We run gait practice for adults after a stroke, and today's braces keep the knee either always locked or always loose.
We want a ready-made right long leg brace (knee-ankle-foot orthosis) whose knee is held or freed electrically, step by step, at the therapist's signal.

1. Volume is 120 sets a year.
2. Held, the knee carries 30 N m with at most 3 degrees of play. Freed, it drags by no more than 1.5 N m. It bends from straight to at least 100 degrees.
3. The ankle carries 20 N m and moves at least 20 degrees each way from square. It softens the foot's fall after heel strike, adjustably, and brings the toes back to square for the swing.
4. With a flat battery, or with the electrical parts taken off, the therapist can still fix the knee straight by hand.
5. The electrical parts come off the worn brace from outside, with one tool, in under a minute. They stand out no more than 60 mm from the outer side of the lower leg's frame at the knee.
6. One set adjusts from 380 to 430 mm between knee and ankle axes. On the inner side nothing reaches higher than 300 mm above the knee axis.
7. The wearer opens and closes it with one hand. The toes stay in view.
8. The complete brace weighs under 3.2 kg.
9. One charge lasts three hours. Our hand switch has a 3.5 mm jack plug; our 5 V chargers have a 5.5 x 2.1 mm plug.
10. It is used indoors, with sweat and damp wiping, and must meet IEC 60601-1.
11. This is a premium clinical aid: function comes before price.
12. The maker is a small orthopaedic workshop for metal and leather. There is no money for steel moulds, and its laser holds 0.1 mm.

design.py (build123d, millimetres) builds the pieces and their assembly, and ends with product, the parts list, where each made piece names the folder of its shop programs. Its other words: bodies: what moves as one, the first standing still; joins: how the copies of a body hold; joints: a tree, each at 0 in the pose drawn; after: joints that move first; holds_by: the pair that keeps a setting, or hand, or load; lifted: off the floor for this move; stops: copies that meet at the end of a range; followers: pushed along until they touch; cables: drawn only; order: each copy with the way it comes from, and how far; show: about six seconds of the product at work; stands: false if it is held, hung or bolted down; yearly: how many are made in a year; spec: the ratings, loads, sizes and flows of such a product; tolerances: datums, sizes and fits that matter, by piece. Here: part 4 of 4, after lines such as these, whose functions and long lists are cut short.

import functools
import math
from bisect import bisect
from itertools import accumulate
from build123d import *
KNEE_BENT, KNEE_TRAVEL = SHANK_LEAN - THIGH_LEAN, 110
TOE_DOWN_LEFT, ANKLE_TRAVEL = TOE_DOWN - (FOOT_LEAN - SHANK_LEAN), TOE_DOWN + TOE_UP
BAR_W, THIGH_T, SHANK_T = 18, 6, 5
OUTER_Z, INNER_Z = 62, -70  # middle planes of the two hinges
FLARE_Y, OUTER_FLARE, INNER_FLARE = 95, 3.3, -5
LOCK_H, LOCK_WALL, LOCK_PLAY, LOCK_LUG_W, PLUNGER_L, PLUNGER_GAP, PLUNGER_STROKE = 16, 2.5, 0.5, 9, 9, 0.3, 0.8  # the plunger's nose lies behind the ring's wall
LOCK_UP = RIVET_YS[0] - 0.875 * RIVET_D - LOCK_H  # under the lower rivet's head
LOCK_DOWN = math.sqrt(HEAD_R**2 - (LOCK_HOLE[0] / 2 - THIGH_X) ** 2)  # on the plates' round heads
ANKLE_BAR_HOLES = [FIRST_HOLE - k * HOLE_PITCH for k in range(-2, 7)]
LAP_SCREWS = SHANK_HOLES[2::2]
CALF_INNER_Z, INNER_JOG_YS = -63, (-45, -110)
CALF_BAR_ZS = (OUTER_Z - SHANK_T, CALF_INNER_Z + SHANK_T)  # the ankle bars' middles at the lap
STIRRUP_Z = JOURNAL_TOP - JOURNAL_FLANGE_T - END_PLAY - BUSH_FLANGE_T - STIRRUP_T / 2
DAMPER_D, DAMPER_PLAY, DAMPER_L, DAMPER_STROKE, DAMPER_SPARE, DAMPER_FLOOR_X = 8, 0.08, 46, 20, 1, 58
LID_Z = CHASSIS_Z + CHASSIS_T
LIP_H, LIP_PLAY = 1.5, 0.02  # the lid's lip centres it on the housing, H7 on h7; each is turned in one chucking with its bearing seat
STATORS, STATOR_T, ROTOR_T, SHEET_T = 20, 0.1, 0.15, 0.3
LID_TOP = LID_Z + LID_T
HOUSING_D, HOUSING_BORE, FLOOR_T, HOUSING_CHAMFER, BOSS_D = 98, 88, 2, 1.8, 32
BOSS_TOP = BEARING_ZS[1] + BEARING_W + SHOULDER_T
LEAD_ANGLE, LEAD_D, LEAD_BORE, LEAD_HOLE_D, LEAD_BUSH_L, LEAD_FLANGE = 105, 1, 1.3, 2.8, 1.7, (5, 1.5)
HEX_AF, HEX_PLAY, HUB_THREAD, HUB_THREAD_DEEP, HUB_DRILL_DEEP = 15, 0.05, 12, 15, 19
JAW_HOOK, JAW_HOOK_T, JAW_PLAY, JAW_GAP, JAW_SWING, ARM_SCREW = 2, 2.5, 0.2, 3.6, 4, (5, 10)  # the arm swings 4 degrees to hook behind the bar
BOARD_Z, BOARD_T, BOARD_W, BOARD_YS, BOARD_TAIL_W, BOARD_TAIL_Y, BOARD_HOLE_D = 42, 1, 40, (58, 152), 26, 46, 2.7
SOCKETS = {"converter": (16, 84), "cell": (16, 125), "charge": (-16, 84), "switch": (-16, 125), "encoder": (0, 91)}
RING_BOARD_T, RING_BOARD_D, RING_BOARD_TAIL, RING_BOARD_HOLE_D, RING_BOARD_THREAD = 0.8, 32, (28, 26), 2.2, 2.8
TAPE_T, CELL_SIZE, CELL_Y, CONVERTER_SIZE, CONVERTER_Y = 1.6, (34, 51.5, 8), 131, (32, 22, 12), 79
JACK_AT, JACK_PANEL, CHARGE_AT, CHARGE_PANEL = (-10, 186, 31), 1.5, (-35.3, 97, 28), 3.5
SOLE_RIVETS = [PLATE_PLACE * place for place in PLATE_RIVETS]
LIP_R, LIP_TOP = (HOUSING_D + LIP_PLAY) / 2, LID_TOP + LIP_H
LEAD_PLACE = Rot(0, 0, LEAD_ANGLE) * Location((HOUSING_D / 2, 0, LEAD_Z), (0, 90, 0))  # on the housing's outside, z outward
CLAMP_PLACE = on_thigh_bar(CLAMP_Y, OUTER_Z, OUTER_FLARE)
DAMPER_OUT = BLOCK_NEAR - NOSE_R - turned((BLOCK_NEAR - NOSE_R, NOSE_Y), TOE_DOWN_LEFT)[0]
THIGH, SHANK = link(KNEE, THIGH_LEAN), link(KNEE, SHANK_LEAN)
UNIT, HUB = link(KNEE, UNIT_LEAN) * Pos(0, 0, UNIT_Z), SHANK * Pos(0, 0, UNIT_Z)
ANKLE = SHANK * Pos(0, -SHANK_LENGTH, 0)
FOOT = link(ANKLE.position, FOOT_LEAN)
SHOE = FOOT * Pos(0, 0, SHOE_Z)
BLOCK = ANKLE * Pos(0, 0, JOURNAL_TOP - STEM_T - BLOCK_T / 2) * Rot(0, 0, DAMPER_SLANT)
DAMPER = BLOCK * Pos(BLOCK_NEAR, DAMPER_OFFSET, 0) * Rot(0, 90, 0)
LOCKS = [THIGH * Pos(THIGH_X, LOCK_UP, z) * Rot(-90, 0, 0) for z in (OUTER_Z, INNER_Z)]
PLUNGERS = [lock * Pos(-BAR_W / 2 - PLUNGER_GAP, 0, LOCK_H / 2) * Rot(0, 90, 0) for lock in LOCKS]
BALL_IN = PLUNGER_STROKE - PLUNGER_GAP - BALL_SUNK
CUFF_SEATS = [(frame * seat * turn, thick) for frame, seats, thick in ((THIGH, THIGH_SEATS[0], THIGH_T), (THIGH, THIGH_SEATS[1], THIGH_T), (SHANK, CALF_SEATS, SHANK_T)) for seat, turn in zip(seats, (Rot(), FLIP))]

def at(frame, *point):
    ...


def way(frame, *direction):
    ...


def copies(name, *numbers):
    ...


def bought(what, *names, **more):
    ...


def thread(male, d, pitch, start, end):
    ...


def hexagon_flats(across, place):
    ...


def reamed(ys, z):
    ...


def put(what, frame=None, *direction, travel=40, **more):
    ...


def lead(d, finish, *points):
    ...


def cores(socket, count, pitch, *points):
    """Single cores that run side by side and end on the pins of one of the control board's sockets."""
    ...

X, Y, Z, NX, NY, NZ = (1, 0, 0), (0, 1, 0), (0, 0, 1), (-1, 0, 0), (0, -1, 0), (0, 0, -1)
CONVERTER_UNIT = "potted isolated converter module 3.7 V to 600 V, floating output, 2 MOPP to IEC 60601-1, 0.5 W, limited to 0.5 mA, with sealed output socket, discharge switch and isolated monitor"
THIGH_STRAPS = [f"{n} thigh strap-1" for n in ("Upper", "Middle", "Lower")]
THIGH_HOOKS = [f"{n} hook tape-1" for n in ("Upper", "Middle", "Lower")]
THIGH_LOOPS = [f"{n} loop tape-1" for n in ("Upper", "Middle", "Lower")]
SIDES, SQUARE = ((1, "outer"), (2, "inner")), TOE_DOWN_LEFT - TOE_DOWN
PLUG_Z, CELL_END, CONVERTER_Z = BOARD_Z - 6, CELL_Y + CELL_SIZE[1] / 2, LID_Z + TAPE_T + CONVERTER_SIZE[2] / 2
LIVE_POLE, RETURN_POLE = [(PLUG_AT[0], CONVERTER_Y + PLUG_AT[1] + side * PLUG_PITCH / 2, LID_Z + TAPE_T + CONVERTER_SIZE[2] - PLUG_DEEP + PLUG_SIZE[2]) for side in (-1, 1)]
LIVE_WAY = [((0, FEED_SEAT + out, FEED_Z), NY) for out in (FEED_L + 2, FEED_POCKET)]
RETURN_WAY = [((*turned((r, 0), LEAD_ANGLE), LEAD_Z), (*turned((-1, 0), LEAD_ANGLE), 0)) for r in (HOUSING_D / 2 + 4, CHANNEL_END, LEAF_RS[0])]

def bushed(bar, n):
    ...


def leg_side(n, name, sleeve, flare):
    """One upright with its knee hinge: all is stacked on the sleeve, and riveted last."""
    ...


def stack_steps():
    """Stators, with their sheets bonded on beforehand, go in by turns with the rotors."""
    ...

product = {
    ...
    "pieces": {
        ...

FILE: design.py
        **bought(CONVERTER_UNIT, "High-voltage converter", material="epoxy", finish="black plastic", grams=17),
        **bought("audio jack socket 3.5 mm, stereo, panel", "Hand switch socket", material="pa6, glass-filled", finish="nickel", grams=1.2, threads=[thread(True, 6, 0.5, 0, 4.5)]),
        **bought("panel nut M6 x 0.5", "Socket nut", material="brass, nickel-plated", finish="nickel", grams=0.4, threads=[thread(False, 6, 0.5, 0, 1.8)]),
        **bought("JACK 5.5x2.1", "Charging socket"),
        **bought("ISO4035 M8x1", "Charging nut"),
    },
    "bodies": {
        "thigh": ["Outer thigh upright-1"],
        "shank": [
            *(f"{name}-1" for name in ("Outer shank upright", "Inner shank upright", "Outer ankle bar", "Inner ankle bar", "Calf band", "Calf cuff cover", "Calf cuff shell", "Calf pad", "Calf tongue", "Calf hook tape", "Calf loop tape", "Calf strap",
                                       "Ankle journal", "Journal screw", "Ankle shim", "Ankle circlip", "Damper block", "Ankle pad", "Pad rivet", "Damper rod", "Damper nut",
                                       "Brake hub", "Hub sleeve", "Rotor carrier", "Bearing inner ring", "Lid bearing inner ring", "Magnet holder", "Encoder magnet", "Output arm", "Socket screw", "Arm set screw", "Arm set screw tip")),
            *copies("Lap screw", 1, 2, 3, 4), *copies("Lap plate", 1, 2), *copies("Calf band screw", 1, 2), *copies("Cuff nut", 5, 6), *copies("Calf binding", 1, 2), *copies("Block screw", 1, 2),
            *copies("Pivot bush", 1, 2, 3), *copies("Rotor disc", *range(1, STATORS)),
        ],
        "foot": [
            *(f"{name}-1" for name in ("Stirrup", "Ankle bush", "Shank plate", "Midsole", "Tread", "Sole filler", "Insole", "Insock", "Outer quarter", "Inner quarter", "Outer toe binding", "Inner toe binding", "Tongue",
                                       "Instep hook tape", "Toe hook tape", "Instep loop tape", "Toe loop tape", "Instep strap", "Toe strap")),
            "Pivot sleeve-2", "Pivot screw-3", *copies("Thrust washer", 5, 6), *copies("Sole screw", 1, 2, 3, 4), *copies("Sole rivet", 1, 2, 3),
        ],
        "cylinder": ["Damper cylinder-1"],
        **{f"{side} lock": [f"Lock ring-{n}", f"Plunger body-{n}", *["Lock pull-1"] * (side == "outer")] for n, side in SIDES},
        **{f"{side} ball": [f"Plunger ball-{n}"] for n, side in SIDES},
    },
    # Screws in metal are set with medium thread locker. Glued metal seats take retaining compound, PBT and PET take epoxy, silicone takes silicone adhesive.
    # The output arm's compound is of medium strength, for a puller. Neutral-curing silicone seals the covers' seams, and the control board is coated.
    "joins": [
        *[[name, "Thigh cuff cover-1", "sew"] for name in ("Thigh top binding-1", "Thigh bottom binding-1", "Thigh cuff shell-1", *THIGH_LOOPS, *THIGH_HOOKS)],
        *[[f"Calf {name}", "Calf cuff cover-1", "sew"] for name in ("binding-1", "binding-2", "cuff shell-1", "loop tape-1", "hook tape-1")],
        *[[f"{cuff} pad-1", f"{cuff} {name}-1", "sew"] for cuff in ("Thigh", "Calf") for name in ("cuff shell", "tongue")],  # a tongue along its inner edge only
        *[[name, loop, "sew"] for name, loop in zip(THIGH_STRAPS, THIGH_LOOPS)], *[[f"{n} strap-1", f"{n} loop tape-1", "sew"] for n in ("Calf", "Instep", "Toe")],
        *[[name, "Inner quarter-1", "sew"] for name in ("Outer quarter-1", "Tongue-1", "Instep loop tape-1", "Toe loop tape-1")],  # the quarters at the heel only
        *[[name, "Outer quarter-1", "sew"] for name in ("Instep hook tape-1", "Toe hook tape-1", "Outer toe binding-1")], ["Inner toe binding-1", "Inner quarter-1", "sew"],
        *[[name, "Midsole-1", "glue"] for name in ("Outer quarter-1", "Inner quarter-1", "Sole filler-1", "Tread-1", "Shank plate-1", "Stirrup-1")],
        *[[name, "Insole-1", "glue"] for name in ("Outer quarter-1", "Inner quarter-1", "Insock-1")],
        *[[name, "Brake housing-1", "glue"] for name in ("Green ring-1", "Liner-1", "Lead bush-1", "Contact block-1")],
        ["Ankle circlip-1", "Ankle journal-1", "snap"], ["Ankle pad-1", "Damper block-1", "glue"], ["Ankle bush-1", "Stirrup-1", "press"], ["Pivot sleeve-2", "Stirrup-1", "glue"],
        ["Lid bearing outer ring-1", "Brake lid-1", "press"], ["Bearing outer ring-1", "Brake housing-1", "press"],
        *[[name, "Brake hub-1", "press"] for name in ("Lid bearing inner ring-1", "Bearing inner ring-1")],
        ["Hub sleeve-1", "Brake hub-1", "glue"], ["Rotor carrier-1", "Hub sleeve-1", "glue"], ["Lid shield-1", "Brake lid-1", "glue"], ["Sound membrane-1", "Back cover-1", "glue"],
        *[[name, "Liner-1", "glue"] for name in ("Return contact-1", "Liner film-1", "Contact block-1")],
        *[[f"Active sheet-{k}", f"Stator disc-{k // 2 + 1}", "glue"] for k in range(1, 2 * STATORS - 1)],
        ["Live terminal-1", "Contact block-1", "glue"], ["Stator contact-1", "Live terminal-1", "glue"],  # the sponge with conductive adhesive
        ["Brake plug-1", "High-voltage converter-1", "press"], ["Light pipe-1", "Keypad-1", "snap"],
        ["Output arm-1", "Brake hub-1", "glue"], ["Magnet holder-1", "Brake hub-1", "glue"], ["Encoder magnet-1", "Magnet holder-1", "glue"], ["Lock pull-1", "Lock ring-1", "glue"],
        *[[name, "Long cover-1", "press"] for name in copies("Cover insert", 1, 2, 3, 4)],  # melted in with a hot tip
        *[[f"Pivot bush-{n + 1}", f"{bar}-1", "press"] for n, bar in enumerate(("Outer shank upright", "Inner shank upright", "Inner ankle bar"))],
        *[[f"Cuff nut-{n + 1}", f"{('Lower thigh', 'Upper thigh', 'Calf')[n // 2]} band-1", "press"] for n in range(len(CUFF_SEATS))],
        ["Cell pad-1", "Chassis-1", "glue"], ["Battery-1", "Cell pad-1", "glue"], ["Converter pad-1", "Chassis-1", "glue"], ["High-voltage converter-1", "Converter pad-1", "glue"],
    ],
    # The wearer moves knee and ankle; there is no motor. The ring locks hold the knee straight without power.
    # The sheets grip the rotors only under voltage, and let the knee swing without it
    # The wearer's foot is the ankle's load; the damper resists toe-down, and its 35 N lift the toes to 2 degrees above square with 1.3 N m.
    "joints": [
        {"name": "knee", "type": "hinge", "on": "thigh", "moves": "shank", "at": at(THIGH, 0, 0, OUTER_Z), "axis": [0, 1, 0], "range": [-KNEE_BENT, KNEE_TRAVEL - KNEE_BENT], "holds_by": ["Active sheet-1", "Rotor disc-1"], "lifted": True},
        {"name": "ankle", "type": "hinge", "on": "shank", "moves": "foot", "at": at(ANKLE, 0, 0, STIRRUP_Z), "axis": [0, 1, 0], "range": [TOE_DOWN_LEFT - ANKLE_TRAVEL, TOE_DOWN_LEFT], "holds_by": "load", "lifted": True},
        {"name": "damper", "type": "slide", "on": "shank", "moves": "cylinder", "at": at(DAMPER, 0, 0, 0), "axis": way(DAMPER, *NZ), "range": [-DAMPER_OUT, DAMPER_STROKE - DAMPER_SPARE - DAMPER_OUT]},
        *[{"name": f"{side} lock", "type": "slide", "on": "thigh", "moves": f"{side} lock", "at": at(LOCKS[n - 1], 0, 0, 0), "axis": way(THIGH, *NY), "range": [0, LOCK_UP - LOCK_DOWN],
           "after": {"knee": -KNEE_BENT}, "holds_by": [f"Plunger ball-{n}", f"{side.title()} thigh upright-1"], "lifted": True} for n, side in SIDES],
        *[{"name": f"{side} ball", "type": "slide", "on": f"{side} lock", "moves": f"{side} ball", "at": at(PLUNGERS[n - 1], 0, 0, 0), "axis": way(THIGH, *X), "range": [BALL_IN - PLUNGER_STROKE, BALL_IN]} for n, side in SIDES],
    ],
    "stops": [
        {"joint": "knee", "at": -KNEE_BENT, "between": ["Outer shank upright-1", "Outer thigh upright-1"]},
        {"joint": "knee", "at": KNEE_TRAVEL - KNEE_BENT, "between": ["Outer shank upright-1", "Outer thigh upright-1"]},
        {"joint": "ankle", "at": TOE_DOWN_LEFT, "between": ["Stirrup-1", "Damper block-1"]},
        {"joint": "ankle", "at": TOE_DOWN_LEFT - ANKLE_TRAVEL, "between": ["Stirrup-1", "Damper block-1"]},
    ],
    "followers": [
        {"joint": "damper", "between": ["Damper cylinder-1", "Stirrup-1"], "toward": 1},
        *[{"joint": f"{side} ball", "between": [f"Plunger ball-{n}", f"{side.title()} thigh upright-1"], "toward": 1} for n, side in SIDES],
    ],
    # Rails: 5 V from the charging socket, fused at 0.5 A, to the control board's charger (0.25 A into the cell), which shuts off on a wrong adapter up to 22 V;
    #   3.7 V from the cell, fused at 0.75 A, to the board; 3.3 V 50 mA from its regulator to the controller and, switched, to encoder and lamps;
    #   3.7 V 0.25 A, switched by the board, to the converter; 600 V 0.5 mA from the converter to the brake, isolated from cell, frame and wearer.
    # Brake: from its sealed plug, live lead to the terminal in the contact block, return lead to the leaf on the rotor carrier; both are bare only inside the sealed housing.
    # Encoder and ring lamps: a flat five-core lead.
    # The cell's third core is its thermistor; the converter's third and fourth set and report its voltage.
    # The leads to the control board have a loop, so that the long cover lifts far enough to unplug them.
    # Timing: the control board's inertial sensor reads the thigh's swing and the heel's strike, the encoder the knee's angle.
    # Stop: the large key, held for two seconds while the alarm sounds, switches the converter off, as does a watchdog reset; the converter then discharges the stack.
    # Hand switch: its socket's lead goes to a controller input; the switch itself is an accessory
    "cables": [
        lead(LEAD_D, "red silicone", (LIVE_POLE, Z), ((-8.5, 69, 36.5), NY), ((-4.5, 62, 32), (0.5, -0.6, -0.6)), *LIVE_WAY),
        lead(LEAD_D, "black silicone", (RETURN_POLE, Z), ((-10, 76, 38.5), NY), ((-14.5, 60, 38), (-0.2, -1, 0)), *RETURN_WAY),
        *cores("converter", 4, 2, ((9, CONVERTER_Y + CONVERTER_SIZE[1] / 2, CONVERTER_Z + 4), Y), ((9, 108, 26.5), Y), ((11, 115, 31), Z), ((13, 108, 35.5), NY), ((SOCKETS["converter"][0], 95, 31), NY)),
        *cores("cell", 3, 2, ((8, CELL_END, LID_Z + 5), Y), ((9, CELL_END + 7, LID_Z + 11), Z), ((11, CELL_END - 4, LID_Z + 16), NY), ((SOCKETS["cell"][0], SOCKETS["cell"][1] + 10, LID_Z + 14), NY)),
        *cores("charge", 2, 2, ((CHARGE_AT[0] + 13, *CHARGE_AT[1:]), X), ((SOCKETS["charge"][0], 91, 31), NY)),
        *cores("switch", 2, 1.5, ((JACK_AT[0], JACK_AT[1] - 13, JACK_AT[2] - 3.6), NY), ((SOCKETS["switch"][0], SOCKETS["switch"][1] + 9, 28), NY)),
        lead(1, "white pvc", ((0, RING_BOARD_TAIL[1] - 1, BOSS_TOP + RING_BOARD_T + 1), Y), ((10, 36, 45.5), (1, 1, 0)), ((16, 47, 45), Y), ((16, 53, 38), NZ), ((11, 62, 31.5), Y), ((0, 82, 31), Y),
             ((-5, 104, 31), Y), ((0, 110, 31), X), ((3, 102, 31), NY), ((*SOCKETS["encoder"], PLUG_Z), Z), ((*SOCKETS["encoder"], BOARD_Z), Z)),
    ],
    "order": [
        {"group": "thigh cuff", "steps": [
            put("Thigh cuff cover-1"), put(["Thigh top binding-1", "Thigh bottom binding-1"], THIGH, *NY, travel=300),
            put(THIGH_HOOKS, THIGH, 1, 0, 0.3, travel=150), put(THIGH_LOOPS, THIGH, *X, travel=130), put(THIGH_STRAPS, THIGH, *X, travel=130), put("Thigh cuff shell-1", THIGH, *Y, travel=300),
            put(["Upper thigh band-1", "Lower thigh band-1"], THIGH, *NX, travel=110),
            *[put(f"Cuff nut-{n + 1}", CUFF_SEATS[n][0], *NZ, travel=15) for n in range(4)], put("Thigh pad-1", THIGH, *Y, travel=300), put("Thigh tongue-1", THIGH, *Y, travel=300)]},
        {"group": "calf cuff", "steps": [
            put("Calf cuff cover-1"), put("Calf binding-1", SHANK, *Y), put("Calf binding-2", SHANK, *NY),
            put("Calf hook tape-1", SHANK, 1, 0, 0.3, travel=90), put("Calf loop tape-1", SHANK, *X, travel=90), put("Calf strap-1", SHANK, *X, travel=90),
            put("Calf cuff shell-1", SHANK, *Y, travel=90), put("Calf band-1", SHANK, *NX, travel=90),
            *[put(f"Cuff nut-{n + 1}", CUFF_SEATS[n][0], *NZ, travel=15) for n in (4, 5)], put("Calf pad-1", SHANK, *Y, travel=90), put("Calf tongue-1", SHANK, *Y, travel=90)]},
        leg_side(1, "Outer", "Ball stud-1", OUTER_FLARE), leg_side(2, "Inner", "Pivot sleeve-1", INNER_FLARE),
        {"group": "upper", "steps": [
            put("Inner quarter-1"), put("Tongue-1", SHOE, *Z, travel=60), put("Insole-1", SHOE, *Z, travel=60), put("Outer quarter-1", SHOE, *Z, travel=60), put("Sole filler-1", SHOE, *NY),
            put("Outer toe binding-1", SHOE, *Z, travel=60), put("Inner toe binding-1", SHOE, *NZ, travel=60),
            put(["Instep hook tape-1", "Toe hook tape-1"], SHOE, 0, 0.6, 1), put("Instep loop tape-1", SHOE, 0.4, 1, 0, travel=90), put("Toe loop tape-1", SHOE, *Y, travel=70),
            put("Instep strap-1", SHOE, 0.4, 1, 0, travel=90), put("Toe strap-1", SHOE, *Y, travel=70)]},
        {"group": "outer ankle", "steps": [
            put("Damper block-1"), put("Ankle pad-1", BLOCK, *NZ), put("Pad rivet-1", BLOCK, *Z), put(["Damper cylinder-1", "Damper rod-1"], BLOCK, *NX, travel=70), put("Damper nut-1", BLOCK, *X, travel=15),
            put("Ankle journal-1", ANKLE, *Z), put("Outer ankle bar-1", ANKLE, *Z), put(["Journal screw-1", "Block screw-1", "Block screw-2"], ANKLE, *Z)]},
        {"group": "lower leg", "steps": [
            put("Stirrup-1"), put("Shank plate-1", FOOT, *Y, travel=140), put(copies("Sole screw", 1, 2, 3, 4), FOOT, *Y),
            put("Ankle bush-1", FOOT, *Z), put("@outer ankle", FOOT, *Z), put("Ankle shim-1", FOOT, *NZ, travel=15), put("Ankle circlip-1", FOOT, *NZ, travel=15),
            put("Pivot sleeve-2", FOOT, *Z, travel=15), put("Thrust washer-5", FOOT, *NZ), bushed("Inner ankle bar", 3), put("@inner ankle bar", FOOT, *NZ), put("Thrust washer-6", FOOT, *NZ), put("Pivot screw-3", FOOT, *NZ),
            put("@upper", FOOT, 1, 0.4, 0, travel=140), *[put(f"Sole rivet-{n + 1}", SHOE * place, *Z, travel=15) for n, place in enumerate(SOLE_RIVETS)],
            put("Insock-1", path=[way(SHOE, 0, 25, 0), way(SHOE, 260, 0, 0)]), put("Midsole-1", FOOT, *NY), put("Tread-1", FOOT, *NY)]},
        {"group": "lid", "steps": [put("Brake lid-1"), put(["Lid bearing outer ring-1", "Lid bearing inner ring-1"], UNIT, *Z), put("Lid shield-1", UNIT, *Z)]},
        {"group": "hub", "steps": [put("Brake hub-1"), put("Hub sleeve-1", UNIT, *Z), put("Rotor carrier-1", UNIT, *Z)]},
        {"group": "live feed", "steps": [put("Contact block-1"), put("Live terminal-1", UNIT, *NY, travel=10), put("Stator contact-1", UNIT, *NY, travel=10)]},
        {"group": "back", "steps": [put("Back cover-1"), put("Sound membrane-1", UNIT, *Z)]},
        {"group": "panel", "steps": [
            put("Long cover-1"), put(copies("Cover insert", 1, 2, 3, 4), UNIT, *NZ),
            put("Hand switch socket-1", UNIT, *NY, travel=12), put("Socket nut-1", UNIT, *Y), put("Charging socket-1", UNIT, *NX), put("Charging nut-1", UNIT, *X, travel=14),
            put("Keypad-1", UNIT, *NZ), put("Light pipe-1", UNIT, *NZ), put("Control board-1", UNIT, *NZ), put(copies("Board screw", *range(1, 7)), UNIT, *NZ)]},
        {"group": "knee unit", "steps": [
            put("Brake housing-1"), put(["Bearing outer ring-1", "Bearing inner ring-1"], UNIT, *NZ),
            put("Liner-1", UNIT, *NZ), put("Lead bush-1", UNIT * LEAD_PLACE, *Z), put("Return contact-1", UNIT, *NZ), put("Liner film-1", UNIT, *NZ), put("@hub", UNIT, *NZ), *stack_steps(),
            put("Pressure plate-1", UNIT, *NZ), put("Wave spring-1", UNIT, *NZ), put("Lid gasket-1", UNIT, *NZ), put("@lid", UNIT, *NZ),
            put("Chassis-1", UNIT, *NZ), put(copies("Lid screw", *range(1, 7)), UNIT, *NZ), put("@live feed", UNIT, *Y, travel=20),
            put("Magnet holder-1", UNIT, *Z), put("Encoder magnet-1", UNIT, *Z), put("Round cover-1", UNIT, *Z), put(copies("Round cover screw", 1, 2), UNIT, *Z), put("Green ring-1", UNIT, *Z),
            put("Encoder board-1", UNIT, *Z), put(copies("Encoder screw", 1, 2), UNIT, *Z),
            put(["Cell pad-1", "Converter pad-1"], UNIT, *Z), put(["Battery-1", "High-voltage converter-1"], UNIT, *Z), put("Brake plug-1", UNIT, *Z, travel=10), put("@panel", UNIT, *Z, travel=50),
            put("@back", UNIT, *NZ), put(copies("Cover screw", 1, 2, 3, 4), UNIT, *NZ), put("Output arm-1", UNIT, *NZ), put("Socket screw-1", UNIT, *NZ)]},
        put("@outer side"), put("Lock pull-1", THIGH, *Y, travel=15), put("Thigh clamp-1", THIGH * CLAMP_PLACE, *Y, travel=220), put("Clamp set screw-1", THIGH, *NX),
        put("@thigh cuff", THIGH, *NZ), *[put(f"Band screw-{n + 1}", CUFF_SEATS[n][0], *Z) for n in (0, 2)],
        put("@lower leg", SHANK, *NZ), put("Lap plate-1", SHANK, *NZ), put(copies("Lap screw", 1, 2), SHANK, *Z),
        put("@calf cuff", SHANK, *NX, travel=90), put("Calf band screw-1", SHANK, *Z),
        put("@inner side", THIGH, *NZ), *[put(f"Band screw-{n + 1}", CUFF_SEATS[n][0], *Z) for n in (1, 3)],
        put("Calf band screw-2", SHANK, *NZ), put("Lap plate-2", SHANK, *Z), put(copies("Lap screw", 3, 4), SHANK, *NZ),
        # The unit goes on last, from outside, with one 2.5 key
        put("@knee unit", UNIT, *Z, turn={"at": at(UNIT, 0, 0, 0), "axis": way(UNIT, *NZ), "angle": JAW_SWING}), put("Eye screw-1", UNIT, *Z), put(["Arm set screw-1", "Arm set screw tip-1"], SHANK, *X),
    ],
    "show": [
        {"move": {"knee": 40, "ankle": SQUARE}, "seconds": 1.2},
        {"move": {"knee": 2 - KNEE_BENT, "ankle": SQUARE}, "seconds": 1.4},
        {"light": True, "seconds": 0.3},
        {"move": {"ankle": SQUARE + 10}, "seconds": 0.6},
        {"move": {"ankle": SQUARE - 12}, "seconds": 1.3},
        {"move": {"knee": 0, "ankle": 0}, "seconds": 1.2},
    ],
    "tolerances": {
        "Brake hub": hexagon_flats(HEX_AF - HEX_PLAY, 0.015), "Output arm": hexagon_flats(HEX_AF, 0.01),
        "Brake lid": {"features": [{"at": [0, -LIP_R, LID_TOP + LIP_H / 2], "size": "H7"}]},
        "Outer shank upright": reamed(LAP_SCREWS, SHANK_T / 2), "Inner shank upright": reamed(LAP_SCREWS, CALF_INNER_Z),
        "Outer ankle bar": reamed(ANKLE_BAR_HOLES[2:], CALF_BAR_ZS[0]), "Inner ankle bar": reamed(ANKLE_BAR_HOLES[2:], CALF_BAR_ZS[1]),
        "Brake housing": {"features": [{"at": [0, -HOUSING_D / 2, LID_TOP + LIP_H / 2], "size": "h7"}]},
    },
    "stands": False,
    "spec": {"grams": 2600, "volts": 3.7, "watts": 1, "run_hours": 3, "loads": [{"joint": "knee", "newton_metres": 30}, {"joint": "ankle", "newton_metres": 20}]},  # the mass is an estimate
}
